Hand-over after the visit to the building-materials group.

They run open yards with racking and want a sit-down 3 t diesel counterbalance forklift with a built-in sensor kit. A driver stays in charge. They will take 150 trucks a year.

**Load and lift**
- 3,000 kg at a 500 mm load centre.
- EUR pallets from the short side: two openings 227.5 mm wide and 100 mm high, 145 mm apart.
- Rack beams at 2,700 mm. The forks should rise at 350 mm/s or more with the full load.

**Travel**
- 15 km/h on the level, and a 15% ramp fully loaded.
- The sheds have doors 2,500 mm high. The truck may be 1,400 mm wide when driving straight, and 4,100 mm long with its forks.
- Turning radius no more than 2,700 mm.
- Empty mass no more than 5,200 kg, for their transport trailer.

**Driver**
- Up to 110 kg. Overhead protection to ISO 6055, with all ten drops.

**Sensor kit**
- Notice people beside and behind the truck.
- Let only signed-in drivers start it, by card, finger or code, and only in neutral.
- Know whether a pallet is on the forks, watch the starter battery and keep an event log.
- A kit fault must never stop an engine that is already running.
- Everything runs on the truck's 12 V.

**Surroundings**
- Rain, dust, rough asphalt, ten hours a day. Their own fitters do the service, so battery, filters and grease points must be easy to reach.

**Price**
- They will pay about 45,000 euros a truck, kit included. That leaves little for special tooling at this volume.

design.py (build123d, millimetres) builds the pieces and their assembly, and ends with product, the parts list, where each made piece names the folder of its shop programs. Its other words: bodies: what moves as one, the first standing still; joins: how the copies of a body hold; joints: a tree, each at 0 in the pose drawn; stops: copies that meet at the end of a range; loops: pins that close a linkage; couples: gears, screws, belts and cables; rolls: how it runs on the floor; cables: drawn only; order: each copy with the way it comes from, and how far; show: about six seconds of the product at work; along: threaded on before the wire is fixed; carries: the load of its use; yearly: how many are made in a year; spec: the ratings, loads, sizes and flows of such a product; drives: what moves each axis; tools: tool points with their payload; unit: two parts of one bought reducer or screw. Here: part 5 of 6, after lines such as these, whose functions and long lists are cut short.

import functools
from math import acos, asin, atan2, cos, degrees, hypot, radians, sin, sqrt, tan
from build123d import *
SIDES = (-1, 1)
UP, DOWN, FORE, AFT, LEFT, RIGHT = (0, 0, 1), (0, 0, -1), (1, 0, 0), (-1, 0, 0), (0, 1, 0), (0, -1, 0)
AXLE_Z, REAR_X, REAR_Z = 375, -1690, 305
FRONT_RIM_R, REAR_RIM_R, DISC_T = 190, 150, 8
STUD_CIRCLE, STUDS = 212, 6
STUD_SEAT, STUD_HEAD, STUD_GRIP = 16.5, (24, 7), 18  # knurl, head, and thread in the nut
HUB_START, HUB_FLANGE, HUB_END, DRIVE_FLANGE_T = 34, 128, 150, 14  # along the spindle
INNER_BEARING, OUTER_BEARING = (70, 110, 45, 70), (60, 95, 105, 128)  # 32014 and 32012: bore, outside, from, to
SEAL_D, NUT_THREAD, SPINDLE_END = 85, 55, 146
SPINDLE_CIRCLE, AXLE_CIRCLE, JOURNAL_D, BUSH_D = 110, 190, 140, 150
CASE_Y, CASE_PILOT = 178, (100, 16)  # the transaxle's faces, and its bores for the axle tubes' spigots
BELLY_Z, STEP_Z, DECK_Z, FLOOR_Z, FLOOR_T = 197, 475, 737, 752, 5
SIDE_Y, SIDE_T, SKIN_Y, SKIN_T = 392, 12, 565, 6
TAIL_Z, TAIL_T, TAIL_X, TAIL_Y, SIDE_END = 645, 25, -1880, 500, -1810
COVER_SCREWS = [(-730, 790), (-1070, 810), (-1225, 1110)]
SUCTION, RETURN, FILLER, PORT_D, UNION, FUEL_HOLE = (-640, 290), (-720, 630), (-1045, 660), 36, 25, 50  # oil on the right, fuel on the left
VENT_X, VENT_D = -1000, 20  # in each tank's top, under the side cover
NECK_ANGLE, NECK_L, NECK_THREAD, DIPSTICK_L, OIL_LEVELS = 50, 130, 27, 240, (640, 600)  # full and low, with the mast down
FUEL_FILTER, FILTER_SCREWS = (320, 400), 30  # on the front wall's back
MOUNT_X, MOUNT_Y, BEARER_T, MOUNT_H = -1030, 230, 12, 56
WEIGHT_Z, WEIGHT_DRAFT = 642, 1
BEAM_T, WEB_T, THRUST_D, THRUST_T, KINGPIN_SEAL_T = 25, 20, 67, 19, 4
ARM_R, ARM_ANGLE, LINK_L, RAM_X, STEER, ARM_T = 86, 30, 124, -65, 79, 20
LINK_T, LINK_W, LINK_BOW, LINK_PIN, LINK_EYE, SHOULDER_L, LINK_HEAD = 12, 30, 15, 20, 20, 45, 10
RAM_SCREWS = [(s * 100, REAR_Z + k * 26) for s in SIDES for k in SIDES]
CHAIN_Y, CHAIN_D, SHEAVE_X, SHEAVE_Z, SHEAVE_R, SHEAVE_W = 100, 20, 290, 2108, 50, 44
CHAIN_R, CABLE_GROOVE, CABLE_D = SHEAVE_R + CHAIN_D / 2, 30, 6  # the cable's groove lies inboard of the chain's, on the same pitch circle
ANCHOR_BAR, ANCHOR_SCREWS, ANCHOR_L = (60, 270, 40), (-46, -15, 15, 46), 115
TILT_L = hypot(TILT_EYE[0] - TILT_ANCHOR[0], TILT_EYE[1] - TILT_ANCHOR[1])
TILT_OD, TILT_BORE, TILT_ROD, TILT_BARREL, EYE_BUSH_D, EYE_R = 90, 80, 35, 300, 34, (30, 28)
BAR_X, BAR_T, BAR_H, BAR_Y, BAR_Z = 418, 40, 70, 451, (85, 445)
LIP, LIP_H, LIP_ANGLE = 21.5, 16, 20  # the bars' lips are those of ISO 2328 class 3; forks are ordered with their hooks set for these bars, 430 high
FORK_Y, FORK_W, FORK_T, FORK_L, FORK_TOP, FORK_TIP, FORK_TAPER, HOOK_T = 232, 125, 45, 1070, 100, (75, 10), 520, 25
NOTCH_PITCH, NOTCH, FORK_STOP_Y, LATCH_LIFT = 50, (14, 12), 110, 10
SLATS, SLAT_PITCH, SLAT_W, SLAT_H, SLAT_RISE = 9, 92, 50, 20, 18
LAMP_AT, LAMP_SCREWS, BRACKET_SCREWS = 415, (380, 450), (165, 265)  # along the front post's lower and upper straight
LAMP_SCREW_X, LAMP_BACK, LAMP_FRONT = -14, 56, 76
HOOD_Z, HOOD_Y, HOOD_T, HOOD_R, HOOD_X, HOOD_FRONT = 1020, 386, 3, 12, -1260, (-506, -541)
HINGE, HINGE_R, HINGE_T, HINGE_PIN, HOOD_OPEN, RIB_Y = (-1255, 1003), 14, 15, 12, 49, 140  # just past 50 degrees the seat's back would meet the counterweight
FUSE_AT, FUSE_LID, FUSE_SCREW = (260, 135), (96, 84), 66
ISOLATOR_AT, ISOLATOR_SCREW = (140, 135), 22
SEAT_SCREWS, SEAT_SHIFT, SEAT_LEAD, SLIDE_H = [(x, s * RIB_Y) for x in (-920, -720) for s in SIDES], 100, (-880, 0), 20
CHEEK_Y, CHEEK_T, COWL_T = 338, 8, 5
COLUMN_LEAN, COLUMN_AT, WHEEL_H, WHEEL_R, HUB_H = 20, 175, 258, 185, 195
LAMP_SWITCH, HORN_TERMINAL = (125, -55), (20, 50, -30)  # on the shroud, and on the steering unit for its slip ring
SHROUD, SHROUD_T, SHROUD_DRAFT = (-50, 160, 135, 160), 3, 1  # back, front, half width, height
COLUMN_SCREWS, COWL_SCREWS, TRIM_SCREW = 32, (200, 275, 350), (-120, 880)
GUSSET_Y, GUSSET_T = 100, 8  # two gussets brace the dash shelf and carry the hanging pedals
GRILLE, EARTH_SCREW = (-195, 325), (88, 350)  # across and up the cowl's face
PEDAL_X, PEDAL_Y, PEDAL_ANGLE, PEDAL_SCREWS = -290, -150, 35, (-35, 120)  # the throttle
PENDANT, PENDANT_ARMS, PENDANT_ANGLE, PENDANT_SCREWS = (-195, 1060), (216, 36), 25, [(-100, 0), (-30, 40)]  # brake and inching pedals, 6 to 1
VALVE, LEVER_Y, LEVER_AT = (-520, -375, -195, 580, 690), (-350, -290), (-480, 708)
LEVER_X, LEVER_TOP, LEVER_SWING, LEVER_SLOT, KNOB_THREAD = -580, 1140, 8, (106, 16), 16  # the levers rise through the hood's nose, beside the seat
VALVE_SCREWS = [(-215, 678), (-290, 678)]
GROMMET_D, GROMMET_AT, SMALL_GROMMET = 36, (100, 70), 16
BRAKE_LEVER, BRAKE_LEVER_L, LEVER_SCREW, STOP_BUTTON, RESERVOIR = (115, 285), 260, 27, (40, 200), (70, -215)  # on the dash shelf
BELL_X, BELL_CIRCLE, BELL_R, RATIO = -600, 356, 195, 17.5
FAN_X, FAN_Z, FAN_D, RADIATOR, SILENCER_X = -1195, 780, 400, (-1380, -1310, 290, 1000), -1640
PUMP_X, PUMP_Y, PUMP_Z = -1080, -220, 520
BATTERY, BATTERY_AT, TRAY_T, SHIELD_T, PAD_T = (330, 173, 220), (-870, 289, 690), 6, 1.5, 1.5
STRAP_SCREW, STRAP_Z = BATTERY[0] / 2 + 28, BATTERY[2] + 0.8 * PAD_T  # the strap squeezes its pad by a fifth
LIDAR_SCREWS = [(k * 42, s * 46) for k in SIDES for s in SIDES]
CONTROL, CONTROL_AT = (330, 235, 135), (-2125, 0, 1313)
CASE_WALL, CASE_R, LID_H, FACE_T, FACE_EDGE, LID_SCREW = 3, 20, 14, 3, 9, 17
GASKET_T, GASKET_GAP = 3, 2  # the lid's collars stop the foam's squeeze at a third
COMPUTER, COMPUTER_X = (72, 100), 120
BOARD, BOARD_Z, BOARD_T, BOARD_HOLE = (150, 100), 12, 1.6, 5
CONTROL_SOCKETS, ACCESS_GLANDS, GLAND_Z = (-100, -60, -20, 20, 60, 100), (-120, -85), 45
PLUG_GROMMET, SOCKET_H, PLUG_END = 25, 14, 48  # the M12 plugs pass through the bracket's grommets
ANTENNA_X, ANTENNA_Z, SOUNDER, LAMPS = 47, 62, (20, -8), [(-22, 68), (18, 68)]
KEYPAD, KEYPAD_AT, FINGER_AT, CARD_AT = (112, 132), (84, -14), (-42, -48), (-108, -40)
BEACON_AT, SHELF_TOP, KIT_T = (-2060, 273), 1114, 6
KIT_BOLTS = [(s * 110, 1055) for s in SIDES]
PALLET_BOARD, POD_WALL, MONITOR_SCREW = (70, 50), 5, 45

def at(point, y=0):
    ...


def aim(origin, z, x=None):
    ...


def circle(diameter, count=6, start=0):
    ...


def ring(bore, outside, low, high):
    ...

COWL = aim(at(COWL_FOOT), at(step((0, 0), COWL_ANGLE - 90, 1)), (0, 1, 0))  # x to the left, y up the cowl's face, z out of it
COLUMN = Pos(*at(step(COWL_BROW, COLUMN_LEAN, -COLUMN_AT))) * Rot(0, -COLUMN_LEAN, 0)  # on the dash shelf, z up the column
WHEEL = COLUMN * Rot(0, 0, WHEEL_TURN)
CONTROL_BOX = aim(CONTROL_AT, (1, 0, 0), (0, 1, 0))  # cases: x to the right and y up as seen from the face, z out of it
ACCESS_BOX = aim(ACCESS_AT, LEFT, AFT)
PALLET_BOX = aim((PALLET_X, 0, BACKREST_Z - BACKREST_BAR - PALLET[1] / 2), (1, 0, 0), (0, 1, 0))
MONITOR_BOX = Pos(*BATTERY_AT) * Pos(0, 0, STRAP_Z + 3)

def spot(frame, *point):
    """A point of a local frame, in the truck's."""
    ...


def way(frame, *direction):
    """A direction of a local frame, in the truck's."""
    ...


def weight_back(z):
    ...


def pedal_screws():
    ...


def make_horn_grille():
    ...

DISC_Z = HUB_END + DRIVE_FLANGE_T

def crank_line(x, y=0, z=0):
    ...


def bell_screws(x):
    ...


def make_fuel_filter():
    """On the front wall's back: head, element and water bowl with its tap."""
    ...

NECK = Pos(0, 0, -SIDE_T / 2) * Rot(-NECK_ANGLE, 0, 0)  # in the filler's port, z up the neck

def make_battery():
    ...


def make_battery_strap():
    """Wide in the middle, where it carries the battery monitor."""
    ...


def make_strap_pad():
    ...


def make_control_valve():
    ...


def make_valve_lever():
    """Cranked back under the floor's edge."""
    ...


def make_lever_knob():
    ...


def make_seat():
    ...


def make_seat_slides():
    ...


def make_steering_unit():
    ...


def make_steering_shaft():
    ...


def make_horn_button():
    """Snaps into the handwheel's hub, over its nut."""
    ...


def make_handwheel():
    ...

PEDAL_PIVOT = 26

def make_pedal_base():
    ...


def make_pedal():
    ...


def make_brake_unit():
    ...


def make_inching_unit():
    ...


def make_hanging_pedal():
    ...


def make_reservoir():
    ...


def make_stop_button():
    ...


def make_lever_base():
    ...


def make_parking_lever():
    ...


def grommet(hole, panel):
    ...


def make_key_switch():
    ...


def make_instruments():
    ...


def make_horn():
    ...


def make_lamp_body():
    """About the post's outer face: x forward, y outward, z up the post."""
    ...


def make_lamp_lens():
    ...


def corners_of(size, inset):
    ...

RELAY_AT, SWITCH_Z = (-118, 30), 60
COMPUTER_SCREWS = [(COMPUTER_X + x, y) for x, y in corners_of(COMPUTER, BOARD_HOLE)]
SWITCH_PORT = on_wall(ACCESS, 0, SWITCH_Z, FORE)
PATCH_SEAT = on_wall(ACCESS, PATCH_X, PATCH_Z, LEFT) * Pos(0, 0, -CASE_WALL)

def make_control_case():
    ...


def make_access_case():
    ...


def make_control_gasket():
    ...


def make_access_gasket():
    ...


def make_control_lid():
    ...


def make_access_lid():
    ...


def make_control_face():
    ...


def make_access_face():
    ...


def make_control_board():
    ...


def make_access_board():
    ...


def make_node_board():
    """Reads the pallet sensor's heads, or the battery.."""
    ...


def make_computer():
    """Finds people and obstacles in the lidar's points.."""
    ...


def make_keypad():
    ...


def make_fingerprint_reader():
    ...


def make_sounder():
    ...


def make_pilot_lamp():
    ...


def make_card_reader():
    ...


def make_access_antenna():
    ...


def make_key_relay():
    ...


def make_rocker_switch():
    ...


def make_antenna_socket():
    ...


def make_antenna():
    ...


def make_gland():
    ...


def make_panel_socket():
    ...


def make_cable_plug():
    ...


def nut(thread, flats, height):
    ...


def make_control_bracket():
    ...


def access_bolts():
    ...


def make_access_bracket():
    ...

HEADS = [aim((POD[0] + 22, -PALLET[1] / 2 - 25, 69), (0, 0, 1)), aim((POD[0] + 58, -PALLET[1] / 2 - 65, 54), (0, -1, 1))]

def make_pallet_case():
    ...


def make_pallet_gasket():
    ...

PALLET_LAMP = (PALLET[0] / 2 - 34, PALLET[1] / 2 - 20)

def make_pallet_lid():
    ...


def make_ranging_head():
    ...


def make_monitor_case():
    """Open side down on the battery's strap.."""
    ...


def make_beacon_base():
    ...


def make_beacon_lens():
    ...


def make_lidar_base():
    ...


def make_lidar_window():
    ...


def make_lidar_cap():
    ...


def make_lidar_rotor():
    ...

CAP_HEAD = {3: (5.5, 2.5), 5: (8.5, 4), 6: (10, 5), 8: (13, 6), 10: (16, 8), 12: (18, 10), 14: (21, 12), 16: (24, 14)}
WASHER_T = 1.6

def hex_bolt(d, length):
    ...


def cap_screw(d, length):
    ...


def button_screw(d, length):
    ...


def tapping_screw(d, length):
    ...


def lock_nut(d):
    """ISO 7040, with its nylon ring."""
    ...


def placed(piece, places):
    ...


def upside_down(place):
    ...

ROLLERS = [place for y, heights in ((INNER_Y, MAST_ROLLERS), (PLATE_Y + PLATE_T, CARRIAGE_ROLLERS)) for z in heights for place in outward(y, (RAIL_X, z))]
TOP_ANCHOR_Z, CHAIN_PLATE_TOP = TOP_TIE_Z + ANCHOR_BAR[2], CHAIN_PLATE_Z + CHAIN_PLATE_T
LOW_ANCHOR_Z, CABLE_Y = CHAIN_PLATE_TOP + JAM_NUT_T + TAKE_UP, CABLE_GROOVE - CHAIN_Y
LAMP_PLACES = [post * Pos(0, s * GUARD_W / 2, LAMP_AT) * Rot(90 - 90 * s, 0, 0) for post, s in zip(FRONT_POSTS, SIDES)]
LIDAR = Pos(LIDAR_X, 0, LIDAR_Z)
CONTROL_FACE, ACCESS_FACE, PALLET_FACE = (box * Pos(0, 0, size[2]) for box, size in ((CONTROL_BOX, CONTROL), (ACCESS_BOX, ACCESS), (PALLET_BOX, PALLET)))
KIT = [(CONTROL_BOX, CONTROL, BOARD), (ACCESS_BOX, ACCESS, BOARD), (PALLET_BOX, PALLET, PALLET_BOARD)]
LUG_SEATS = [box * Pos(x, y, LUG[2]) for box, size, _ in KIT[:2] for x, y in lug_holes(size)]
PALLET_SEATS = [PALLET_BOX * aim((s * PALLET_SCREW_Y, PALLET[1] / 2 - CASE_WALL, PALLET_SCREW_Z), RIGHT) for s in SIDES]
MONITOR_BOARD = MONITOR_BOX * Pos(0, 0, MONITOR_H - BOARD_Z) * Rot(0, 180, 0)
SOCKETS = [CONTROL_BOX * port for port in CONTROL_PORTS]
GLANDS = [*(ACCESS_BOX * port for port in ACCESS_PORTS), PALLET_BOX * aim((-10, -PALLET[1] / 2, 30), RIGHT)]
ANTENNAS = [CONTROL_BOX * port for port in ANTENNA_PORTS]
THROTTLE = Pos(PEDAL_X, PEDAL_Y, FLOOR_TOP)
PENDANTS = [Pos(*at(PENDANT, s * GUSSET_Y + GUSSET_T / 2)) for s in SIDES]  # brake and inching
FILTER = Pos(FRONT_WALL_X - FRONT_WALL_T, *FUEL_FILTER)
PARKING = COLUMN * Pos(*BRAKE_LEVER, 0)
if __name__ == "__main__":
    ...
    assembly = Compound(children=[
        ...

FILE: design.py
        FILTER * make_fuel_filter(),  # Fuel filter-1
        *placed(hex_bolt(8, 20), [FILTER * aim((-8, s * FILTER_SCREWS, 25), AFT) for s in SIDES]),  # Filter bolt
        Pos(*BATTERY_AT) * make_battery(),  # Battery-1
        Pos(*BATTERY_AT) * Pos(0, 0, STRAP_Z - PAD_T) * make_strap_pad(),  # Strap pad-1
        Pos(*BATTERY_AT) * make_battery_strap(),  # Battery strap-1
        *placed(cap_screw(6, 12), [Pos(*BATTERY_AT) * Pos(s * STRAP_SCREW, 0, 3) for s in SIDES]),  # Strap screw
        Pos() * make_control_valve(),  # Control valve-1
        *placed(make_valve_lever(), [Pos(*at(LEVER_AT, y)) for y in LEVER_Y]),  # Valve lever
        *placed(make_lever_knob(), [Pos(LEVER_X, y, LEVER_TOP - KNOB_THREAD) for y in LEVER_Y]),  # Lever knob
        *placed(cap_screw(10, 100), [aim((VALVE[0], y, z), (-1, 0, 0)) for y, z in VALVE_SCREWS]),  # Valve screw
        Pos() * make_seat(),  # Seat-1
        Pos(0, 0, HOOD_Z) * make_seat_slides(),  # Seat slides-1
        *placed(hex_bolt(8, 40), [aim((x, y, HINGE[1] - HINGE_R), DOWN) for x, y in SEAT_SCREWS]),  # Seat bolt
        COLUMN * make_steering_unit(),  # Steering unit-1
        WHEEL * make_steering_shaft(),  # Steering shaft-1
        *placed(cap_screw(10, 20), [COLUMN * Pos(k * COLUMN_SCREWS, s * COLUMN_SCREWS, 0) for k in SIDES for s in SIDES]),  # Column screw
        WHEEL * make_handwheel(),  # Handwheel-1
        COLUMN * Pos(0, 0, HUB_H + 18) * lock_nut(12),  # Handwheel nut-1
        COLUMN * Pos(0, 0, HUB_H + 34) * make_horn_button(),  # Horn button-1
        THROTTLE * make_pedal_base(),  # Pedal base-1
        THROTTLE * Pos(0, 0, PEDAL_PIVOT) * Rot(0, -PEDAL_ANGLE, 0) * make_pedal(),  # Pedal-1
        *placed(button_screw(6, 12), [aim((x, y, FLOOR_Z), DOWN) for x, y in pedal_screws()]),  # Pedal screw
        PENDANTS[0] * make_brake_unit(),  # Brake unit-1
        PENDANTS[1] * make_inching_unit(),  # Inching unit-1
        PENDANTS[0] * Rot(0, PENDANT_ANGLE, 0) * make_hanging_pedal(),  # Brake pedal-1
        PENDANTS[1] * Rot(0, PENDANT_ANGLE, 0) * make_hanging_pedal(),  # Inching pedal-1
        *placed(hex_bolt(8, 20), [place * aim(at(point, -GUSSET_T), RIGHT) for point in PENDANT_SCREWS for place in PENDANTS]),  # Pedal bolt
        COLUMN * Pos(*RESERVOIR) * make_reservoir(),  # Reservoir-1
        COLUMN * Pos(*STOP_BUTTON) * make_stop_button(),  # Stop button-1
        upside_down(COLUMN * Pos(*STOP_BUTTON, -COWL_T)) * nut(22, 27, 4),  # Stop button nut-1
        PARKING * make_lever_base(),  # Lever base-1
        PARKING * Pos(0, 0, PEDAL_PIVOT) * Rot(0, COLUMN_LEAN, 0) * make_parking_lever(),  # Parking lever-1
        *placed(button_screw(8, 25), [PARKING * Pos(0, s * LEVER_SCREW, 6) for s in SIDES]),  # Lever screw
        *placed(lock_nut(8), [upside_down(PARKING * Pos(0, s * LEVER_SCREW, -COWL_T)) for s in SIDES]),  # Lever nut
        COLUMN * Pos(*GROMMET_AT) * grommet(GROMMET_D, COWL_T),  # Cowl grommet-1
        COLUMN * Pos(80, -85, SHROUD[3]) * make_key_switch(),  # Key switch-1
        upside_down(COLUMN * Pos(80, -85, SHROUD[3] - SHROUD_T)) * nut(22, 27, 4),  # Key switch nut-1
        COLUMN * Pos(100, 50, SHROUD[3]) * make_instruments(),  # Instruments-1
        COLUMN * Pos(*LAMP_SWITCH, SHROUD[3]) * make_rocker_switch(),  # Lamp switch-1
        COWL * Pos(*EARTH_SCREW, 0) * button_screw(5, 12),  # Earth screw-1
        COWL * Pos(*GRILLE, -COWL_T) * make_horn_grille(),  # Horn grille-1
        COWL * Pos(*GRILLE, -COWL_T - 1) * make_horn(),  # Horn-1
        *placed(button_screw(6, 12), [COWL * Pos(GRILLE[0] + s * 66, GRILLE[1], 0) for s in SIDES]),  # Horn screw
        *placed(make_lamp_body(), LAMP_PLACES),  # Lamp body
        *placed(make_lamp_lens(), LAMP_PLACES),  # Lamp lens
        *placed(button_screw(5, 10), [place * aim((LAMP_SCREW_X, 4, z - LAMP_AT), (0, 1, 0)) for place in LAMP_PLACES for z in LAMP_SCREWS]),  # Lamp screw
        LIDAR * make_lidar_base(),  # Lidar base-1
        LIDAR * make_lidar_window(),  # Lidar window-1
        LIDAR * make_lidar_cap(),  # Lidar cap-1
        LIDAR * make_lidar_rotor(),  # Lidar rotor-1
        *placed(cap_screw(6, 16), [LIDAR * aim((x, y, -5), DOWN) for x, y in LIDAR_SCREWS]),  # Lidar screw
        Pos() * make_control_bracket(),  # Control bracket-1
        *placed(grommet(PLUG_GROMMET, KIT_T), [Pos(CONTROL_AT[0] + GLAND_Z, y, SHELF_TOP) for y in CONTROL_SOCKETS]),  # Bracket grommet
        *placed(hex_bolt(10, 25), [Pos(weight_back(z), y, z) * Rot(0, WEIGHT_DRAFT - 90, 0) * Pos(0, 0, KIT_T) for y, z in KIT_BOLTS]),  # Bracket bolt
        CONTROL_BOX * make_control_case(),  # Control case-1
        CONTROL_BOX * Pos(0, 0, BOARD_Z) * make_control_board(),  # Control board-1
        CONTROL_BOX * Pos(COMPUTER_X, 0, BOARD_Z) * make_computer(),  # Computer-1
        *placed(tapping_screw(2.9, 9.5), [CONTROL_BOX * Pos(x, y, BOARD_Z + BOARD_T) for x, y in COMPUTER_SCREWS]),  # Computer screw
        CONTROL_FACE * Pos(0, 0, -LID_H - GASKET_GAP) * make_control_gasket(),  # Control gasket-1
        CONTROL_FACE * Pos(0, 0, -LID_H) * make_control_lid(),  # Control lid-1
        CONTROL_FACE * make_control_face(),  # Control face-1
        CONTROL_FACE * Pos(*SOUNDER) * make_sounder(),  # Sounder-1
        *placed(make_pilot_lamp(), [CONTROL_FACE * Pos(*LAMPS[0]), PALLET_FACE * Pos(*PALLET_LAMP)]),  # Red lamp
        CONTROL_FACE * Pos(*LAMPS[1]) * make_pilot_lamp(),  # Green lamp-1
        *placed(make_antenna_socket(), ANTENNAS),  # Antenna socket
        *placed(make_antenna(), ANTENNAS),  # Antenna
        *placed(nut(6.35, 9, 2), [upside_down(place * Pos(0, 0, -CASE_WALL)) for place in ANTENNAS]),  # Antenna nut
        Pos(*BEACON_AT, SHELF_TOP) * make_beacon_base(),  # Beacon base-1
        Pos(*BEACON_AT, SHELF_TOP) * make_beacon_lens(),  # Beacon lens-1
        *placed(cap_screw(5, 16), [aim((BEACON_AT[0], BEACON_AT[1] + s * 30, SHELF_TOP - KIT_T), DOWN) for s in SIDES]),  # Beacon screw
        ACCESS_BOX * make_access_bracket(),  # Access bracket-1
        *placed(button_screw(5, 12), [ACCESS_BOX * Pos(x, y, 0) for x, y, _ in access_bolts()]),  # Access screw
        ACCESS_BOX * make_access_case(),  # Access case-1
        ACCESS_BOX * Pos(0, 0, BOARD_Z) * make_access_board(),  # Access board-1
        ACCESS_FACE * Pos(0, 0, -LID_H - GASKET_GAP) * make_access_gasket(),  # Access gasket-1
        ACCESS_FACE * Pos(0, 0, -LID_H) * make_access_lid(),  # Access lid-1
        ACCESS_FACE * make_access_face(),  # Access face-1
        ACCESS_FACE * Pos(*KEYPAD_AT) * make_keypad(),  # Keypad-1
        ACCESS_FACE * Pos(*FINGER_AT) * make_fingerprint_reader(),  # Fingerprint reader-1
        ACCESS_FACE * Pos(*CARD_AT, -FACE_T) * make_card_reader(),  # Card reader-1
        ACCESS_BOX * PATCH_SEAT * make_access_antenna(),  # Access antenna-1
        ACCESS_BOX * Pos(*RELAY_AT, BOARD_Z) * make_key_relay(),  # Key relay-1
        ACCESS_BOX * SWITCH_PORT * make_rocker_switch(),  # Power switch-1
        PALLET_BOX * make_pallet_case(),  # Pallet case-1
        PALLET_FACE * Pos(0, 0, -LID_H - GASKET_GAP) * make_pallet_gasket(),  # Pallet gasket-1
        PALLET_FACE * Pos(0, 0, -LID_H) * make_pallet_lid(),  # Pallet lid-1
        *placed(make_ranging_head(), [PALLET_BOX * head for head in HEADS]),  # Ranging head
        *placed(cap_screw(5, 10), [seat * Pos(0, 0, 1) for seat in PALLET_SEATS]),  # Pallet screw
        *placed(ring(5.3, 10, 0, 1), PALLET_SEATS),  # Pallet washer
        MONITOR_BOX * make_monitor_case(),  # Monitor case-1
        *placed(cap_screw(3, 8), [MONITOR_BOX * Pos(s * MONITOR_SCREW, 0, 5) for s in SIDES]),  # Monitor screw
        *placed(make_node_board(), [PALLET_BOX * Pos(0, 0, BOARD_Z), MONITOR_BOARD]),  # Node board
        *placed(tapping_screw(2.9, 9.5), [box * Pos(x, y, BOARD_Z + BOARD_T) for box, _, size in KIT for x, y in corners_of(size, BOARD_HOLE)] + [MONITOR_BOARD * Pos(x, y, BOARD_T) for x, y in corners_of(PALLET_BOARD, BOARD_HOLE)]),  # Board screw
        ACCESS_BOX * Pos(*RELAY_AT, BOARD_Z + 2) * tapping_screw(2.9, 9.5),  # Relay screw-1
        *placed(tapping_screw(4.2, 32), [box * Pos(x, y, size[2]) for box, size, _ in KIT for x, y in corners_of(size, LID_SCREW)]),  # Lid screw
        *placed(cap_screw(6, 12), [seat * Pos(0, 0, WASHER_T) for seat in LUG_SEATS]),  # Lug screw
        *placed(ring(6.4, 12, 0, WASHER_T), LUG_SEATS),  # Kit washer
        SOCKETS[0] * make_panel_socket(),  # Lidar socket-1
        SOCKETS[0] * make_cable_plug(),  # Lidar plug-1
        *placed(make_panel_socket(), SOCKETS[1:]),  # Panel socket
        *placed(make_cable_plug(), SOCKETS[1:]),  # Cable plug
        *placed(make_gland(), [*GLANDS, Pos(SHEAVE_X + CHAIN_R, CABLE_Y, CHAIN_PLATE_TOP)]),  # Gland
        *placed(nut(16, 20, 4), [upside_down(place * Pos(0, 0, -CASE_WALL)) for place in SOCKETS + GLANDS]),  # Gland nut
    ])


# ---------------------------------------------------------------- the product

YELLOW, BLACK, GREY = "#e0a020 paint", "#1c1715 paint", "#d4d5d3 plastic"
S235, S355, ALLOY, BRONZE = "mild steel S235", "structural steel S355", "alloy steel 42CrMo4", "phosphor bronze"
HANDS = ("right", "left")


def made(material, finish, *names):
    return {name: {"folder": name.lower().replace(" ", "_"), "material": material, "finish": finish} for name in names}


def unit(what, grams, finish="dark grey paint", material="steel", threads=()):
    return {"bought": what, "grams": grams, "finish": finish, "material": material} | ({"threads": list(threads)} if threads else {})


def thread(d, mouths, direction, length, male=False, pitch=None):
    pitch = pitch or {5: 0.8, 6: 1, 8: 1.25, 10: 1.5, 12: 1.75, 16: 2, 20: 2.5}[d]
    return [{"male": male, "d": d, "pitch": pitch, "from": list(p), "to": [a + b * length for a, b in zip(p, direction)]} for p in mouths]


def some(name, *numbers):
    return [f"{name}-{n}" for n in numbers]


def every(name, count):
    return some(name, *range(1, count + 1))


def ones(*names):
    return [f"{name}-1" for name in names]


def nth(number, *names):
    return [f"{name}-{number}" for name in names]


def six(name, number):
    """The ring of screws, studs or nuts at one wheel."""
    return some(name, *range(STUDS * (number - 1) + 1, STUDS * number + 1))


def side_of(name, count, hand):
    """The right (1) or left (2) copies of a piece that comes in pairs."""
    return some(name, *range(hand, count + 1, 2))


# Screws are of class 8.8 or better, those of the spindles and the anchor bar of 10.9. Those that go into tapped steel or iron get threadlocker, which also seals the hatch bolts.
STANDARD = {
    "Weight bolt": "ISO4017 M20x50", "Cover screw": "ISO7380 M8x30", "Fuse box screw": "ISO7380 M5x12", "Hood side screw": "ISO7380 M8x16", "Floor screw": "ISO7380 M8x20",
    "Cowl screw": "ISO7380 M8x30", "Trim screw": "ISO7380 M8x10", "Shroud screw": "ISO7380 M5x8", "Foot screw": "ISO4762 M12x30", "Sole screw": "ISO4762 M12x30",
    "Axle screw": "ISO4762 M16x60", "Spindle screw": "ISO4762 M14x55", "Spindle dowel": "ISO2338 16x40", "Drum bolt": "ISO4017 M12x50", "Eye plug": "ISO4026 M20x20", "Cowl nut": "ISO7040 M8",
    "Fan shroud bolt": "ISO4017 M6x16", "Isolator screw": "ISO7380 M5x12", "Hatch bolt": "ISO4017 M8x16", "Filter bolt": "ISO4017 M8x20", "Pedal bolt": "ISO4017 M8x20",
    "Pivot lock": "ISO4026 M12x30", "Kingpin lock": "ISO4026 M10x20", "Cylinder screw": "ISO4762 M16x40", "Cap screw": "ISO4762 M16x80", "Anchor screw": "ISO4762 M16x70",
    "Sheave lock": "ISO4026 M6x30", "Spigot lock": "ISO4026 M8x30", "Anchor lock": "ISO4026 M8x25",
    "Eye lock": "ISO4026 M8x25", "Anchor nut": "ISO4032 M20", "Side bolt": "ISO4017 M12x140", "Bell bolt": "ISO4017 M12x35", "Mount bolt": "ISO4017 M12x30", "Pump screw": "ISO4762 M10x35",
    "Tail bolt": "ISO4017 M10x40", "Wall screw": "ISO7380 M8x16", "Strap screw": "ISO4762 M6x12", "Valve screw": "ISO4762 M10x100", "Seat bolt": "ISO4017 M8x40", "Column screw": "ISO4762 M10x20",
    "Link washer": "ISO7089 M16", "Link nut": "ISO7040 M16", "Anchor lock nut": "ISO4035 M20", "Fork stop": "ISO4762 M10x20",
    "Handwheel nut": "ISO7040 M12", "Pedal screw": "ISO7380 M6x12", "Lever screw": "ISO7380 M8x25", "Lever nut": "ISO7040 M8", "Horn screw": "ISO7380 M6x12", "Lamp screw": "ISO7380 M5x10",
    "Lidar screw": "ISO4762 M6x16", "Bracket bolt": "ISO4017 M10x25", "Beacon screw": "ISO4762 M5x16", "Access screw": "ISO7380 M5x12", "Power switch": "SWITCH rocker",
    "Lamp switch": "SWITCH rocker", "Earth screw": "ISO7380 M5x12",
    "Pallet screw": "ISO4762 M5x10", "Board screw": "TAPPING 2.9x9.5", "Relay screw": "TAPPING 2.9x9.5", "Lid screw": "TAPPING 4.2x32", "Lug screw": "ISO4762 M6x12", "Kit washer": "ISO7089 M6", "Gland": "GLAND M16",
    "Pallet washer": "ISO7089 M5", "Monitor screw": "ISO4762 M3x8", "Computer screw": "TAPPING 2.9x9.5",
}
YELLOW_ZINC = ("Side bolt", "Lamp screw")
BLACKENED = ("Fuse box screw", "Fork stop", "Hood side screw", "Floor screw", "Cowl screw", "Trim screw", "Foot screw", "Sole screw", "Drum bolt", "Eye lock", "Horn screw", "Isolator screw", "Access screw", "Handwheel nut", "Anchor screw")
FINISHES = {"Eye plug": YELLOW} | dict.fromkeys(YELLOW_ZINC, "brass") | dict.fromkeys(BLACKENED, "blackened steel")

DIESEL = "diesel engine, four cylinders, 40 kW at 2500 rpm, 157 Nm, with 12 V starter, 50 A alternator, 400 fan and stop solenoid"
TRANSAXLE = "powershift gearbox with torque converter of stall ratio 2.9, bevel gears, differential and sealed outputs, 17.5 to 1"
CONTROL_VALVE = "valve 80 l/min with two spring-centred spools, priority outlet, 175 bar relief, and 12 V 1.5 A solenoids for lowering lock and unloader"
STEERING_RAM = "double-rod hydraulic steering cylinder 90/60 x 158, 100 bar, with its own end stops, ported through the glands"
STEERING_UNIT = "hydrostatic steering unit 125 cm3 with 100 bar relief and shock valves, and column with horn slip ring"
BRAKE_PEDAL, INCHING_PEDAL = "hanging brake pedal, 6 to 1, with return spring and 19 master cylinder", "hanging inching pedal with return spring and sender"
LIDAR_UNIT = "3D lidar, 16 channels, 12 V 10 W, 20 turns a second, 100BASE-TX, with brushless motor and encoder"
PORT_THREAD = thread(PORT_D, [(0, 0, 0)], DOWN, SIDE_T, True, 2)
VENT_THREAD = thread(VENT_D, [(0, 0, 0)], DOWN, 10, True, 1.5)
SOCKET_THREADS = thread(16, [(0, 0, 0)], DOWN, 8, True, 1.5) + thread(12, [(0, 0, SOCKET_H)], DOWN, 10, True, 1)
PLUG_THREAD = thread(12, [(0, 0, 5)], UP, SOCKET_H - 5, pitch=1)
PLASTIC = {"finish": "black plastic", "material": "ABS"}

PIECES = {
    **made(S355, YELLOW, "Frame side", "Tank end", "Post cap", "Tail plate"),
    **made(S355, BLACK, "Front wall", "Rear wall", "Axle plate", "Tilt lug", "Axle hanger", "Engine bearer", "Battery tray", "Post shoe", "Tank hatch"),
    **made(S235, "steel", "Axle shim"),
    **made(S235, YELLOW, "Right tank skin", "Left tank skin", "Tank top", "Mudguard", "Cowl cheek"),
    **made(S355, BLACK, "Hood bar", "Hood beam", "Hood brace", "Hood rib", "Hinge lug", "Spring lug", "Latch boss", "Striker"),
    **made(S235, BLACK, "Hood", "Hood nose", "Hood front", "Floor plate", "Cowl", "Cowl gusset", "Cowl cover", "Battery strap", "Control bracket", "Access bracket", "Grab handle", "Lidar plate", "Backrest end"),
    **made("stainless steel 304", "stainless steel", "Heat shield", "Exhaust elbow"),
    **made(S235, "steel", "Return pipe"),
    **made(S235, BLACK, "Intake pipe"),
    **made(S235, "#b9c4c6 paint", "Horn grille"),
    **made("cast iron", YELLOW, "Counterweight"),
    **made(S235, BLACK, "Front slab", "Rear slab", "Tail slab"),
    **made("ABS", YELLOW, "Right side cover", "Left side cover"),
    **made("ABS", "black plastic", "Cover boss", "Column shroud"),
    **made(S355, BLACK, "Post foot", "Rear post", "Front post", "Post sole", "Roof rail", "Guard corner", "Roof bar", "Roof slat", "Lidar post"),
    **made(S355, BLACK, "Beam plate", "Beam web", "Lock stop", "Pivot block", "Knuckle", "Steering arm", "Rear spindle"),
    **made(ALLOY, BLACK, "Steering link"),
    **made("ductile iron", BLACK, "Axle tube", "Hub"),
    **made("cast iron", BLACK, "Brake drum"),
    **made("case-hardening steel 16MnCr5", "steel", "Kingpin"),
    **made(ALLOY, "blackened steel", "Front spindle", "Pivot pin", "Sheave pin", "Anchor pin", "Sheave"),
    **made(S355, "blackened steel", "Sheave spacer"),

    **made(ALLOY, "brass", "Eye pin"),
    **made(BRONZE, "bronze", "Mast bush", "Pivot bush", "Link bush"),
    **made(S355, BLACK, "Right outer rail", "Left outer rail", "Mast foot", "Mast cap", "Cylinder shelf", "Middle tie", "Top tie", "Anchor bar", "Tilt bracket", "Tilt pad"),
    **made(S355, BLACK, "Inner rail", "Mast head", "Rest post", "Inner tie", "Sheave lug", "Roller stub"),
    **made(S355, BLACK, "Lower bar", "Upper bar", "Bar rib", "Roller plate", "Chain plate", "Backrest post", "Backrest bar", "Post sleeve", "Side plate"),
    **made("ABS", GREY, "Control case", "Access case"),
    **made("PA12", GREY, "Control lid", "Access lid"),
    **made("PA12", "black plastic", "Pallet case", "Pallet lid", "Monitor case"),
    **made("acrylic", "#14248c plastic", "Control face", "Access face"),
    **made("foam", "black rubber", "Control gasket", "Access gasket", "Pallet gasket"),  # closed-cell EPDM
    **made("rubber EPDM", "black rubber", "Strap pad"),
    **made("rubber NBR", "black rubber", "Hatch gasket"),
    **made("FR4", "green", "Control board", "Access board", "Node board"),
    **{name: {"bought": size} | ({"finish": FINISHES[name]} if name in FINISHES else {}) for name, size in STANDARD.items()},

    "Engine": unit(DIESEL, 215000, threads=thread(12, bell_screws(BELL_X), AFT, 28) + thread(10, [(PUMP_X, PUMP_Y + s * 53, PUMP_Z) for s in SIDES], AFT, 24)),
    "Crankshaft": unit(DIESEL, 38000, "steel"),
    "Transaxle": unit(TRANSAXLE, 118000, "grey paint", threads=[t for s in SIDES for t in thread(16, [crank_line(x, s * CASE_Y, z) for x, z in circle(AXLE_CIRCLE)], (0, -s, 0), 32)]),
    "Converter shaft": unit(TRANSAXLE, 22000, "steel"),
    "Differential gear": unit(TRANSAXLE, 13000, "steel"),
    "Half shaft": unit("forged flanged axle shaft, induction hardened, spline ISO 14 8x36x42", 12000, BLACK, ALLOY),
    "Front stud": unit("knurled wheel stud M16x1.5 x 62, 10.9", 125, "blackened steel", threads=thread(16, [(0, 0, DISC_Z + DISC_T + STUD_GRIP - HUB_FLANGE)], DOWN, STUD_GRIP + 6, True, 1.5)),
    "Rear stud": unit("knurled wheel stud M16x1.5 x 48, 10.9", 100, "blackened steel", threads=thread(16, [(0, 0, HUB_END + DISC_T + STUD_GRIP - HUB_FLANGE)], DOWN, STUD_GRIP + 6, True, 1.5)),
    "Wheel nut": unit("flanged wheel cap nut M16x1.5, class 10", 70, "brass", threads=thread(16, [(0, 0, 0)], UP, STUD_GRIP + 4, pitch=1.5)),
    "Manifold jacket": unit("glass-fibre exhaust jacket 12 thick, laced with wire, 650 C", 500, "#b9b9b4 plastic", "fabric"),
    "Exhaust lagging": unit("glass-fibre pipe sleeve 45 x 10 thick, laced with wire, 650 C", 110, "#b9b9b4 plastic", "fabric"),
    "Exhaust bellows": unit("lagged stainless exhaust bellows 45 x 70, with liner and two clamp cuffs", 450, "stainless steel"),
    "Exhaust clamp": unit("stainless exhaust sleeve clamp 45 x 36 with its screw", 110, "stainless steel"),
    "Engine mount": unit("rubber buffer 75 x 56, M12 both ends", 550, "black rubber", threads=thread(12, [(0, 0, 0)], UP, 20) + thread(12, [(0, 0, MOUNT_H)], DOWN, 20)),
    "Gear pump": unit("gear pump 30 cm3 a turn, 210 bar, SAE A flange", 5500, "aluminium"),
    "Radiator": unit("cross-flow radiator, core 500 x 330 x 54, with oil cooler, raised filler neck and 0.9 bar cap", 12000, "black paint", threads=thread(10, [(sum(RADIATOR[:2]) / 2, s * 170, TAIL_Z + TAIL_T) for s in SIDES], UP, 20)),
    "Lower fan shroud": unit("split sheet-steel fan shroud for a 400 fan, lower half", 1100, "black paint"),
    "Upper fan shroud": unit("split sheet-steel fan shroud for a 400 fan, upper half", 1100, "black paint"),
    "Silencer": unit("oval silencer 200 x 100 x 460 with inlet elbow and tail pipe", 8000, "steel", threads=thread(10, [(0, s * 170, 0) for s in SIDES], UP, 20)),
    "Air cleaner": unit("air cleaner 140 with paper element", 2200, **PLASTIC),
    "Fuse box": unit("panel-mount fuse and relay box 12 V, 60 A main fuse and eight blade fuses", 600, **PLASTIC, threads=thread(5, [(0, s * FUSE_SCREW, 0) for s in SIDES], AFT, 12)),
    "Isolator": unit("panel-mount battery isolator 12 V 250 A with key", 220, **PLASTIC, threads=thread(5, [(s * ISOLATOR_SCREW, 0, 0) for s in SIDES], DOWN, 12)),
    "Fuel filter": unit("diesel filter with water separator and drain tap", 900, "aluminium", "aluminium"),
    "Drain plug": unit("magnetic drain plug M16x1.5 with bonded seal", 50, "zinc steel", threads=thread(16, [(0, 0, 0)], DOWN, SIDE_T, True, 1.5)),
    "Intake cap": unit("rubber air intake rain cap for a 45 pipe, open under its brim", 250, "black rubber", "rubber EPDM"),
    "Tank union": unit("tank elbow M36x2 with bonded seal and strainer", 600, "zinc steel", threads=PORT_THREAD),
    "Return filter": unit("spin-on return filter 100 l/min, M36x2 with bonded seal", 1700, threads=PORT_THREAD),
    "Filler neck": unit("slanting oil filler neck M36x2 with bonded seal", 800, "zinc steel", threads=PORT_THREAD + thread(NECK_THREAD, [spot(NECK, 0, 0, NECK_L)], way(NECK, *DOWN), 14, pitch=2)),
    "Dipstick": unit("sealed filler cap M27x2 with dipstick 240", 90, **PLASTIC, threads=thread(NECK_THREAD, [(0, 0, 0)], DOWN, 12, True, 2)),
    "Oil breather": unit("tank breather filter M20x1.5, 150 l/min, with seal", 120, **PLASTIC, threads=VENT_THREAD),
    "Fuel vent": unit("fuel tank vent and roll-over valve M20x1.5, 2 orifice, with seal", 110, "zinc steel", threads=VENT_THREAD),
    "Tank plug": unit("screw plug M36x2 with bonded seal", 200, "zinc steel", threads=PORT_THREAD),
    "Fuel filler": unit("weld-in fuel filler elbow 50 with sealed cap and gauge", 450, "black paint"),
    "Battery": unit("sealed AGM starter battery 12 V 100 Ah", 28000, "black plastic", "ABS"),
    "Control valve": unit(CONTROL_VALVE, 10000),
    "Valve lever": unit(CONTROL_VALVE, 470, "black paint", threads=thread(10, [(LEVER_X - LEVER_AT[0], 0, LEVER_TOP - LEVER_AT[1])], DOWN, KNOB_THREAD, True)),
    "Lever knob": unit("lever knob 34, M10", 25, **PLASTIC, threads=thread(10, [(0, 0, 0)], UP, KNOB_THREAD + 2)),
    "Drum brake": unit("duo-servo drum brake 250 x 76 with 28 wheel cylinder, parking lever and adjuster", 6500),
    "Hub seal": unit("radial shaft seal 85 x 110 x 10, NBR", 60, "black rubber", "rubber NBR"),
    "Inner cone": unit("taper roller bearing 32014", 600, "steel"),
    "Inner cup": unit("taper roller bearing 32014", 240, "steel"),
    "Outer cone": unit("taper roller bearing 32012", 420, "steel"),
    "Outer cup": unit("taper roller bearing 32012", 170, "steel"),
    "Lock nut": unit("self-locking slotted nut M55x2", 160, "steel", threads=thread(NUT_THREAD, [(0, 0, OUTER_BEARING[3])], UP, 11, pitch=2)),
    "Grease cap": unit("pressed grease cap 95", 220, BLACK),
    "Front rim": unit("industrial wheel 7.00-15, 6 studs", 27000, "#2a201b paint"),
    "Rear rim": unit("industrial wheel 7.00-12, 6 studs", 19000, "#2a201b paint"),
    "Front tyre": unit("pneumatic industrial tyre 250-15, 16 ply", 40000, "black rubber", "rubber"),
    "Rear tyre": unit("pneumatic industrial tyre 24x10-12, 14 ply", 27000, "black rubber", "rubber"),
    "Needle bearing": unit("needle roller bearing 40 x 50 x 30", 120, "steel"),
    "Thrust bearing": unit("sealed kingpin thrust roller bearing 40 x 67 x 19", 280, "steel"),
    "Kingpin seal": unit("kingpin face seal 40 x 60 x 5, NBR", 10, "black rubber", "rubber NBR"),
    "Steering cylinder": unit(STEERING_RAM, 6500, BLACK, threads=thread(16, [(-RAM_X - WEB_T / 2, y, z - REAR_Z) for y, z in RAM_SCREWS], AFT, 23)),
    "Steering rod": unit(STEERING_RAM, 9800, "chrome"),
    "Link screw": unit("hardened greaseable shoulder bolt 20 x 45, M16", 200, "blackened steel",
                       threads=thread(16, [(0, 0, -SHOULDER_L / 2)], DOWN, 24, True) + thread(10, [(0, 0, SHOULDER_L / 2 + LINK_HEAD)], DOWN, 7, pitch=1)),
    "Grease nipple": unit("grease nipple DIN 71412 A M10x1", 6, "zinc steel", threads=thread(10, [(0, 0, 0)], DOWN, 5.5, True, 1)),
    "Angled nipple": unit("grease nipple DIN 71412 B M10x1, 45 degrees", 11, "zinc steel", threads=thread(10, [(0, 0, 0)], DOWN, 5.5, True, 1)),
    "Roller hub": unit("combined mast roller bearing 118 x 50 x 30, sealed", 600, "steel"),
    "Roller": unit("combined mast roller bearing 118 x 50 x 30, sealed", 1500, "steel"),
    "Lift barrel": unit("single-acting hydraulic lift cylinder 56/45 x 1500, 175 bar, with lowering regulator and burst valve", 14000, BLACK),
    "Lift rod": unit("single-acting hydraulic lift cylinder 56/45 x 1500, 175 bar, with lowering regulator and burst valve", 21000, "chrome"),
    "Tilt barrel": unit("double-acting hydraulic tilt cylinder 80/35 x 115, 175 bar, with lock valve", 7000, BLACK, threads=thread(10, [(-EYE_R[0], 0, 0)], FORE, 6, pitch=1)),
    "Tilt rod": unit("double-acting hydraulic tilt cylinder 80/35 x 115, 175 bar, with lock valve", 7000, "chrome", threads=thread(10, [(TILT_L + EYE_R[1], 0, 0)], AFT, 6, pitch=1)),
    "Eye bush": unit("hardened steel bush 30 x 34 x 30 with grease holes", 46, "steel"),
    "Cap sleeve": unit("ground dowel sleeve 20 u6 x 16.5 x 18", 14, "steel"),
    "Cable tensioner": unit("spring cable tensioner M16x1.5, 40 N over 50", 90, "black paint", threads=thread(16, [(0, 0, 0)], UP, 12, True, 1.5)),
    "Sheave inner ring": unit("sealed full-complement roller bearing NNF 5008, 40 x 68 x 38, 116 kN static", 360, "steel"),
    "Sheave outer ring": unit("sealed full-complement roller bearing NNF 5008, 40 x 68 x 38, 116 kN static", 190, "steel"),
    "Sheave shim": unit("shim ring DIN 988 40 x 50 x 1", 5.5, "steel"),
    "Roller shim": unit("shim ring DIN 988 50 x 62 x 1", 8, "steel"),
    "Chain anchor": unit("leaf chain anchor bolt M20 for BL644", 420, "blackened steel", threads=thread(20, [(0, 0, 0)], DOWN, ANCHOR_L, True)),
    "Fork": unit("forged fork 1070 x 125 x 45, full taper, 1500 kg at 500, quenched and tempered, class 3 hooks welded on for a 430 carriage", 52000, BLACK, ALLOY,
                 thread(16, [(-LIP / 2, 0, BAR_Z[1] + BAR_H + HOOK_T)], DOWN, HOOK_T, pitch=1.5)),
    "Latch": unit("spring index plunger M16x1.5, pin 10", 35, "blackened steel", threads=thread(16, [(0, 0, 0)], DOWN, 20, True, 1.5)),
    "Latch pin": unit("spring index plunger M16x1.5, pin 10", 35, "blackened steel"),
    "Post plug": unit("ribbed tube plug 100 x 50", 40, "black plastic", "LDPE"),
    "Seat": unit("lift truck seat on locking slides, with suspension, belt and seat switch", 15000, "#171514 plastic", "PVC"),
    "Seat slides": unit("lift truck seat on locking slides, with suspension, belt and seat switch", 2500, "black paint", threads=thread(8, [(x, y, 0) for x, y in SEAT_SCREWS], UP, 12)),
    "Gas spring rod": unit("locking gas spring 10/22, 800 N, stroke 105, with eyes", 170, "chrome"),
    "Gas spring tube": unit("locking gas spring 10/22, 800 N, stroke 105, with eyes", 300, "black paint"),
    "Hinge screw": unit("shoulder screw ISO 7379 12 x 16, M10", 40, "blackened steel", threads=thread(10, [(0, 0, 0)], DOWN, 15, True)),
    "Hood grommet": unit("open grommet for a 16 hole in a 3 panel", 1.5, "black rubber", "rubber EPDM"),
    "Bracket grommet": unit("open grommet for a 25 hole in a 6 panel", 3, "black rubber", "rubber EPDM"),
    "Steering unit": unit(STEERING_UNIT, 6500, "black paint", threads=thread(10, [(k * COLUMN_SCREWS, s * COLUMN_SCREWS, -COWL_T) for k in SIDES for s in SIDES], DOWN, 22)),
    "Steering shaft": unit(STEERING_UNIT, 900, "steel", threads=thread(12, [(0, 0, HUB_H + 34)], DOWN, 18, True)),
    "Handwheel": unit("steering wheel 390, three spokes, with spinner knob", 1400, "black plastic", "TPU"),
    "Horn button": unit("snap-in horn button 48, 12 V 5 A", 25, **PLASTIC),
    "Pedal base": unit("floor throttle pedal with return spring and sender", 900, "black paint", threads=thread(6, [(x, 0, 0) for x in PEDAL_SCREWS], UP, 8)),
    "Pedal": unit("floor throttle pedal with return spring and sender", 400, "black paint"),
    "Brake unit": unit(BRAKE_PEDAL, 1500, "black paint", threads=thread(8, [at(point) for point in PENDANT_SCREWS], LEFT, 12)),
    "Brake pedal": unit(BRAKE_PEDAL, 1100, "black paint"),
    "Inching unit": unit(INCHING_PEDAL, 1000, "black paint", threads=thread(8, [at(point) for point in PENDANT_SCREWS], LEFT, 12)),
    "Inching pedal": unit(INCHING_PEDAL, 1100, "black paint"),
    "Reservoir": unit("snap-in brake fluid reservoir 60 ml", 90, "black plastic", "PP"),
    "Stop button": unit("latching mushroom stop button 22, normally closed, 12 V 10 A", 60, "red plastic", "PC", thread(22, [(0, 0, 0)], DOWN, 20, True, 1)),
    "Stop button nut": unit("panel nut M22x1", 6, "zinc steel", threads=thread(22, [(0, 0, 0)], UP, 4, pitch=1)),
    "Lever base": unit("over-centre parking brake lever 260", 350, "black paint"),
    "Parking lever": unit("over-centre parking brake lever 260", 600, "black paint"),
    "Key switch": unit("key switch 12 V 30 A, off, run and start", 90, **PLASTIC, threads=thread(22, [(0, 0, 0)], DOWN, 20, True, 1)),
    "Cowl grommet": unit("open grommet for a 36 hole in a 5 panel", 5, "black rubber", "rubber EPDM"),
    "Key switch nut": unit("panel nut M22x1", 6, "zinc steel", threads=thread(22, [(0, 0, 0)], UP, 4, pitch=1)),
    "Instruments": unit("snap-in instrument cluster 12 V 3 W with direction switch and its neutral-start contact", 300, **PLASTIC),
    "Horn": unit("disc horn 12 V 3 A", 350, "zinc steel", threads=thread(6, [(s * 66, 0, 0) for s in SIDES], DOWN, 8)),
    "Lamp body": unit("LED headlamp 12 V 15 W", 330, "black paint", "aluminium"),
    "Lamp lens": unit("LED headlamp 12 V 15 W", 50, "#b9c4c6 plastic", "PC"),
    "Lidar base": unit(LIDAR_UNIT, 900, "#d4d5d3 paint", "aluminium", thread(6, [(x, y, 0) for x, y in LIDAR_SCREWS], UP, 14)),
    "Lidar window": unit(LIDAR_UNIT, 90, "black plastic", "PC"),
    "Lidar cap": unit(LIDAR_UNIT, 420, "#d4d5d3 paint", "aluminium"),
    "Lidar rotor": unit(LIDAR_UNIT, 480, "aluminium", "aluminium"),
    "Computer": unit("single-board computer 100 x 72, 12 V 8 W, with Ethernet and heat sink", 160, "aluminium", "aluminium"),
    "Sounder": unit("snap-in panel sounder 12 V 0.2 A", 110, **PLASTIC),
    "Red lamp": unit("snap-in LED pilot lamp 12 V 20 mA, red", 6, "red plastic", "PC"),
    "Green lamp": unit("snap-in LED pilot lamp 12 V 20 mA, green", 6, "#b9c4c6 plastic", "PC"),
    "Antenna socket": unit("2.4 GHz bulkhead antenna with lead", 25, GREY, "ABS", thread(6.35, [(0, 0, 0)], DOWN, 12, True, 0.7)),
    "Antenna": unit("2.4 GHz bulkhead antenna with lead", 10, **PLASTIC),
    "Antenna nut": unit("SMA bulkhead nut 1/4-36", 0.6, "brass", "brass", thread(6.35, [(0, 0, 0)], UP, 2, pitch=0.7)),
    "Beacon base": unit("LED beacon 12 V 6 W, red", 380, GREY, "ABS", thread(5, [(0, s * 30, 0) for s in SIDES], UP, 14)),
    "Beacon lens": unit("LED beacon 12 V 6 W, red", 60, "#f0261c plastic", "PC"),
    "Keypad": unit("self-adhesive sealed keypad, 12 keys", 140, **PLASTIC),
    "Fingerprint reader": unit("snap-in fingerprint module 3.3 V 40 mA", 45, "steel", "ABS"),
    "Card reader": unit("self-adhesive RFID reader module 13.56 MHz, 3.3 V 30 mA", 15, "green", "FR4"),
    "Access antenna": unit("self-adhesive 2.4 GHz antenna 44 x 12 with a 150 U.FL lead", 2, "green", "FR4"),
    "Key relay": unit("automotive relay 12 V 30 A with tab", 35, **PLASTIC),
    "Ranging head": unit("snap-in time-of-flight ranging head M18, 12 V 20 mA", 20, "#8a8a8a plastic", "ABS"),
    "Gland nut": unit("gland lock nut M16x1.5", 2, "black plastic", "PA6", thread(16, [(0, 0, 0)], UP, 4, pitch=1.5)),
    "Panel socket": unit("sealed M12 panel socket with leads, M16x1.5", 20, "steel", "brass", SOCKET_THREADS),
    "Cable plug": unit("moulded M12 cable plug", 20, "black plastic", "TPU", PLUG_THREAD),
    "Lidar socket": unit("sealed Y-coded M12 panel socket, M16x1.5, with supply leads and a Cat 5e lead to an RJ45 plug", 35, "steel", "brass", SOCKET_THREADS),
    "Lidar plug": unit("moulded Y-coded M12 cable plug, for supply and two shielded data pairs", 20, "black plastic", "TPU", PLUG_THREAD),
}
for name in ("Front spindle", "Rear spindle"):
    PIECES[name]["threads"] = thread(NUT_THREAD, [(0, 0, SPINDLE_END)], DOWN, SPINDLE_END - OUTER_BEARING[3], True, 2)

# What moves as one
HUB_PARTS, SPINDLE_PARTS = ("Hub", "Hub seal", "Inner cup", "Outer cup"), ("Inner cone", "Outer cone", "Lock nut")
LINK_PIN_PARTS, LEVELS = ("Link screw", "Link washer", "Link nut"), (("lower", 0), ("upper", 2))
OUTER_MAST = [*ones("Right outer rail", "Left outer rail", "Cylinder shelf", "Middle tie", "Top tie"), *every("Mast foot", 2), *every("Tilt bracket", 2), *every("Tilt pad", 2), *every("Rest post", 2)]
BODIES = {
    "frame": every("Frame side", 2),
    "crank": ones("Crankshaft", "Converter shaft"),
    "steer axle": [*every("Beam plate", 2), *ones("Beam web", "Pivot block", "Steering cylinder"), *every("Pivot bush", 2), *every("Kingpin", 2), *every("Kingpin lock", 4), *every("Cylinder screw", 4),
                   *every("Thrust bearing", 2), *every("Kingpin seal", 2), *every("Lock stop", 2), *every("Grease nipple", 3)],
    "steering rod": ["Steering rod-1", *some("Grease nipple", 6, 7), *(copy for n in (1, 2) for copy in nth(n, *LINK_PIN_PARTS))],
    "outer mast": [*OUTER_MAST, "Anchor bar-1", *every("Mast cap", 2), *every("Cap screw", 4), *every("Anchor screw", 4), *every("Lift barrel", 2), *every("Spigot lock", 2), *every("Eye pin", 2),
                   *every("Eye lock", 2), *every("Chain anchor", 2), *every("Anchor nut", 2), *every("Anchor lock nut", 2), *some("Grease nipple", 4, 5), *every("Cap sleeve", 4), "Cable tensioner-1"],
    "inner mast": [*every("Inner rail", 2), *ones("Mast head", "Inner tie"), *every("Sheave spacer", 2), *every("Sheave lug", 4), *every("Sheave inner ring", 2), *every("Sheave shim", 4), *every("Sheave pin", 2), *every("Sheave lock", 4),
                   *every("Roller stub", 4), *every("Roller shim", 4), *every("Roller hub", 4), *every("Lift rod", 2), *some("Spigot lock", 3, 4)],
    "carriage": [*ones("Lower bar", "Upper bar", "Chain plate", "Backrest bar", "Pallet case", "Pallet gasket", "Pallet lid", "Node board"), *every("Roller plate", 2), *every("Backrest post", 2),
                 *every("Backrest end", 2), *every("Post sleeve", 8), *every("Side plate", 4), *every("Side bolt", 8), *every("Pallet washer", 2), *every("Bar rib", 2), *every("Fork stop", 2),
                 *some("Roller shim", 5, 6, 7, 8), *some("Anchor lock nut", 3, 4), *some("Roller stub", 5, 6, 7, 8), *some("Roller hub", 5, 6, 7, 8), *some("Chain anchor", 3, 4),
                 *some("Anchor nut", 3, 4), *every("Ranging head", 2), *every("Pallet screw", 2), "Red lamp-2", *some("Gland", 3, 4), "Gland nut-9", *some("Board screw", 9, 10, 11, 12),
                 *some("Lid screw", 9, 10, 11, 12)],
    "hood": [*ones("Hood", "Hood brace", "Spring lug", "Latch boss", "Seat slides", "Hood grommet"), *every("Hood rib", 2), *every("Seat bolt", 4), "Hinge screw-4", "Latch-3"],
    "seat": ["Seat-1"],
    "hood latch": ["Latch pin-3"],
    "gas spring rod": ["Gas spring rod-1"],
    "gas spring tube": ["Gas spring tube-1"],
    "handwheel": ones("Steering shaft", "Handwheel", "Handwheel nut", "Horn button"),
    "lidar rotor": ["Lidar rotor-1"],
    "lift lever": nth(2, "Valve lever", "Lever knob"),
    "tilt lever": nth(1, "Valve lever", "Lever knob"),
    "parking lever": ["Parking lever-1"],
    "throttle pedal": ["Pedal-1"],
    "brake pedal": ["Brake pedal-1"],
    "inching pedal": ["Inching pedal-1"],
    **{f"roller {n}": [f"Roller-{n}"] for n in range(1, len(ROLLERS) + 1)},
}
for n, hand in enumerate(HANDS, 1):
    BODIES |= {
        f"{hand} wheel": [*nth(n, *HUB_PARTS, "Brake drum", "Half shaft", "Front rim", "Front tyre", "Differential gear"), *six("Drum bolt", n), *six("Front stud", n), *six("Wheel nut", n)],
        f"{hand} knuckle": [*nth(n, "Knuckle", "Steering arm", "Rear spindle"), *side_of("Needle bearing", 4, n), *nth(n + 2, *LINK_PIN_PARTS, *SPINDLE_PARTS), f"Grease nipple-{n + 7}"],
        f"{hand} rear wheel": [*nth(n + 2, *HUB_PARTS), *nth(n, "Grease cap", "Rear rim", "Rear tyre"), *six("Rear stud", n), *six("Wheel nut", n + 2)],
        **{f"{hand} {level} link": [f"Steering link-{n + k}", *some("Link bush", n + k, n + k + 4)] for level, k in LEVELS},
        f"{hand} fork": nth(n, "Fork", "Latch"),
        f"{hand} latch": [f"Latch pin-{n}"],
        f"{hand} tilt barrel": [*nth(n, "Tilt barrel", "Eye bush"), f"Grease nipple-{n + 9}"],
        f"{hand} tilt rod": [f"Tilt rod-{n}", f"Eye bush-{n + 2}", f"Angled nipple-{n}"],
        f"{hand} sheave": nth(n, "Sheave", "Sheave outer ring"),
    }


def joined(how, one, *others):
    return [[one, other, how] for other in others]


# The welds are MAG fillets. Frame, guard, steer beam, both masts and the carriage are welded in jigs and then painted.
JOINS = [
    *joined("weld", "Rear wall-1", "Tail plate-1"), *joined("weld", "Tail plate-1", *every("Axle hanger", 2)), *joined("weld", "Front wall-1", *every("Axle plate", 2), *every("Tilt lug", 4)),
    *joined("weld", "Left tank skin-1", "Fuel filler-1"), *joined("weld", "Rear wall-1", *every("Hinge lug", 3)),
    *joined("weld", "Frame side-1", "Return pipe-1"), *joined("weld", "Hood nose-1", *ones("Hood front", "Hood bar", "Hood beam")), *joined("weld", "Hood beam-1", "Hood bar-1", "Striker-1"),
    *joined("weld", "Hood-1", *every("Hood rib", 2), *ones("Hood brace", "Spring lug", "Latch boss")), *joined("weld", "Hood brace-1", *every("Hood rib", 2), "Latch boss-1"),
    *joined("clamp", "Exhaust clamp-1", "Engine-1", "Exhaust elbow-1"), *joined("clamp", "Exhaust bellows-1", *every("Exhaust elbow", 2)), *joined("clamp", "Exhaust clamp-2", "Silencer-1", "Exhaust elbow-2"),
    *(join for n in (1, 2) for join in joined("tie", f"Exhaust elbow-{n}", f"Exhaust lagging-{n}")), *joined("snap", "Handwheel-1", "Horn button-1"),
    *(join for n in range(1, SLATS + 1) for join in joined("weld", f"Roof slat-{n}", *every("Roof bar", 2))), *joined("weld", "Lidar post-1", f"Roof slat-{SLATS // 2 + 1}", "Lidar plate-1"),
    *joined("weld", "Beam web-1", *every("Beam plate", 2), *every("Lock stop", 2)), *joined("weld", "Beam plate-2", "Pivot block-1"), *joined("press", "Pivot block-1", *every("Pivot bush", 2)),
    *joined("weld", "Top tie-1", *every("Rest post", 2)), *joined("weld", "Mast head-1", *every("Inner rail", 2), *every("Sheave lug", 4)), *joined("weld", "Inner tie-1", *every("Inner rail", 2)),
    *(join for n in (1, 2) for join in joined("weld", f"Backrest post-{n}", *side_of("Post sleeve", 8, n))),
    *joined("weld", "Lower bar-1", "Bar rib-1"), *joined("weld", "Upper bar-1", "Bar rib-2"), *joined("weld", "Backrest bar-1", *every("Backrest post", 2), *every("Backrest end", 2)),
    *(join for n in range(1, len(ROLLERS) + 1) for join in joined("press", f"Roller stub-{n}", f"Roller hub-{n}")),
    *(join for n in range(1, 5) for join in joined("press", f"Steering link-{n}", *some("Link bush", n, n + 4))),
    *(join for n in range(1, 5) for join in joined("press", f"Hub-{n}", *nth(n, "Hub seal", "Inner cup", "Outer cup"))),
    *joined("press", "Intake cap-1", "Counterweight-1", "Intake pipe-1"), *joined("snap", "Column shroud-1", "Instruments-1", "Lamp switch-1"), *joined("glue", "Battery strap-1", "Strap pad-1"),
    *joined("weld", "Cowl-1", *every("Cowl gusset", 2)), *joined("snap", "Cowl-1", "Reservoir-1"), *joined("tie", "Engine-1", "Manifold jacket-1"),
    *joined("glue", "Control lid-1", "Control face-1"), *joined("glue", "Access lid-1", "Access face-1"),
    *joined("snap", "Control face-1", *ones("Sounder", "Red lamp", "Green lamp")), *joined("snap", "Access face-1", "Fingerprint reader-1"), *joined("glue", "Access face-1", "Keypad-1", "Card reader-1"),
    *joined("glue", "Access case-1", "Access antenna-1"),
    *(join for n in (1, 2) for join in joined("glue", f"Lamp body-{n}", f"Lamp lens-{n}")), *joined("glue", "Beacon base-1", "Beacon lens-1"), *joined("glue", "Lidar window-1", "Lidar base-1", "Lidar cap-1"),
    *joined("snap", "Access case-1", "Power switch-1"), *joined("snap", "Pallet case-1", *every("Ranging head", 2)), *joined("snap", "Pallet lid-1", "Red lamp-2"),
]
for n, hand in enumerate(("Right", "Left"), 1):
    own = lambda *names: nth(n, *names)
    JOINS += [
        *joined("weld", f"Frame side-{n}", *ones("Front wall", "Rear wall", "Tail plate", "Engine bearer", f"{hand} tank skin"), *own("Tank end", "Tank top", "Post cap")),
        *joined("weld", f"{hand} tank skin-1", *own("Tank end", "Tank top", "Mudguard")), *joined("weld", f"Tank end-{n}", *own("Tank top", "Post cap")),
        *joined("weld", f"Mudguard-{n}", "Front wall-1", *own("Frame side", "Tank top", "Cowl cheek", "Post shoe")), *joined("weld", f"Cowl cheek-{n}", "Front wall-1"),
        *joined("glue", f"{hand} side cover-1", *side_of("Cover boss", 2 * len(COVER_SCREWS), n)),
        *joined("weld", f"Rear post-{n}", *own("Post foot", "Roof rail")), *joined("weld", f"Front post-{n}", *own("Post sole", "Guard corner", "Grab handle")),
        *joined("weld", f"Guard corner-{n}", f"Roof rail-{n}", "Roof bar-2"), *joined("weld", f"Rear post-{n}", "Roof bar-1"), *joined("weld", f"Roof rail-{n}", *every("Roof bar", 2)),
        *joined("press", f"Rear post-{n}", f"Post plug-{n}"),
        *joined("press", f"Hub-{n}", *six("Front stud", n)), *joined("press", f"Hub-{n + 2}", *six("Rear stud", n)),
        *joined("press", f"Hub-{n + 2}", f"Grease cap-{n}"),
        *joined("press", f"Front rim-{n}", f"Front tyre-{n}"), *joined("press", f"Rear rim-{n}", f"Rear tyre-{n}"),
        *joined("weld", f"Knuckle-{n}", *own("Steering arm", "Rear spindle")), *joined("press", f"Knuckle-{n}", f"Rear spindle-{n}", *side_of("Needle bearing", 4, n)),
        *joined("weld", f"{hand} outer rail-1", *ones("Cylinder shelf", "Middle tie", "Top tie"), *own("Mast foot", "Tilt bracket", "Tilt pad")), *joined("weld", f"Mast foot-{n}", "Cylinder shelf-1"),
        *joined("press", f"Axle tube-{n}", f"Mast bush-{n}", *side_of("Spindle dowel", 4, n)), *joined("press", f"Mast foot-{n}", *some("Cap sleeve", 2 * n - 1, 2 * n)),
        *joined("press", f"Tilt barrel-{n}", f"Eye bush-{n}"), *joined("press", f"Tilt rod-{n}", f"Eye bush-{n + 2}"),
        *joined("weld", f"Inner rail-{n}", *side_of("Roller stub", 4, n)), *joined("press", f"Sheave-{n}", f"Sheave outer ring-{n}"),
        *joined("weld", f"Roller plate-{n}", *every("Bar rib", 2), *ones("Lower bar", "Upper bar", "Chain plate"), *some("Roller stub", n + 4, n + 6)),
    ]


def hinge(name, on, place, axis, span=None, moves=None, **more):
    return {"name": name, "type": "hinge", "on": on, "moves": moves or name, "at": list(place), "axis": list(axis)} | ({"range": list(span)} if span else {}) | more


def slide(name, on, place, axis, span, moves=None, **more):
    return {"name": name, "type": "slide", "on": on, "moves": moves or name, "at": list(place), "axis": list(axis), "range": list(span)} | more


BARREL_SWING, FORK_SHIFT = (-12.5, 5.7), (FORK_STOP_Y + CAP_HEAD[10][0] / 2 + FORK_W / 2 - FORK_Y, BAR_Y - FORK_W / 2 - FORK_Y)
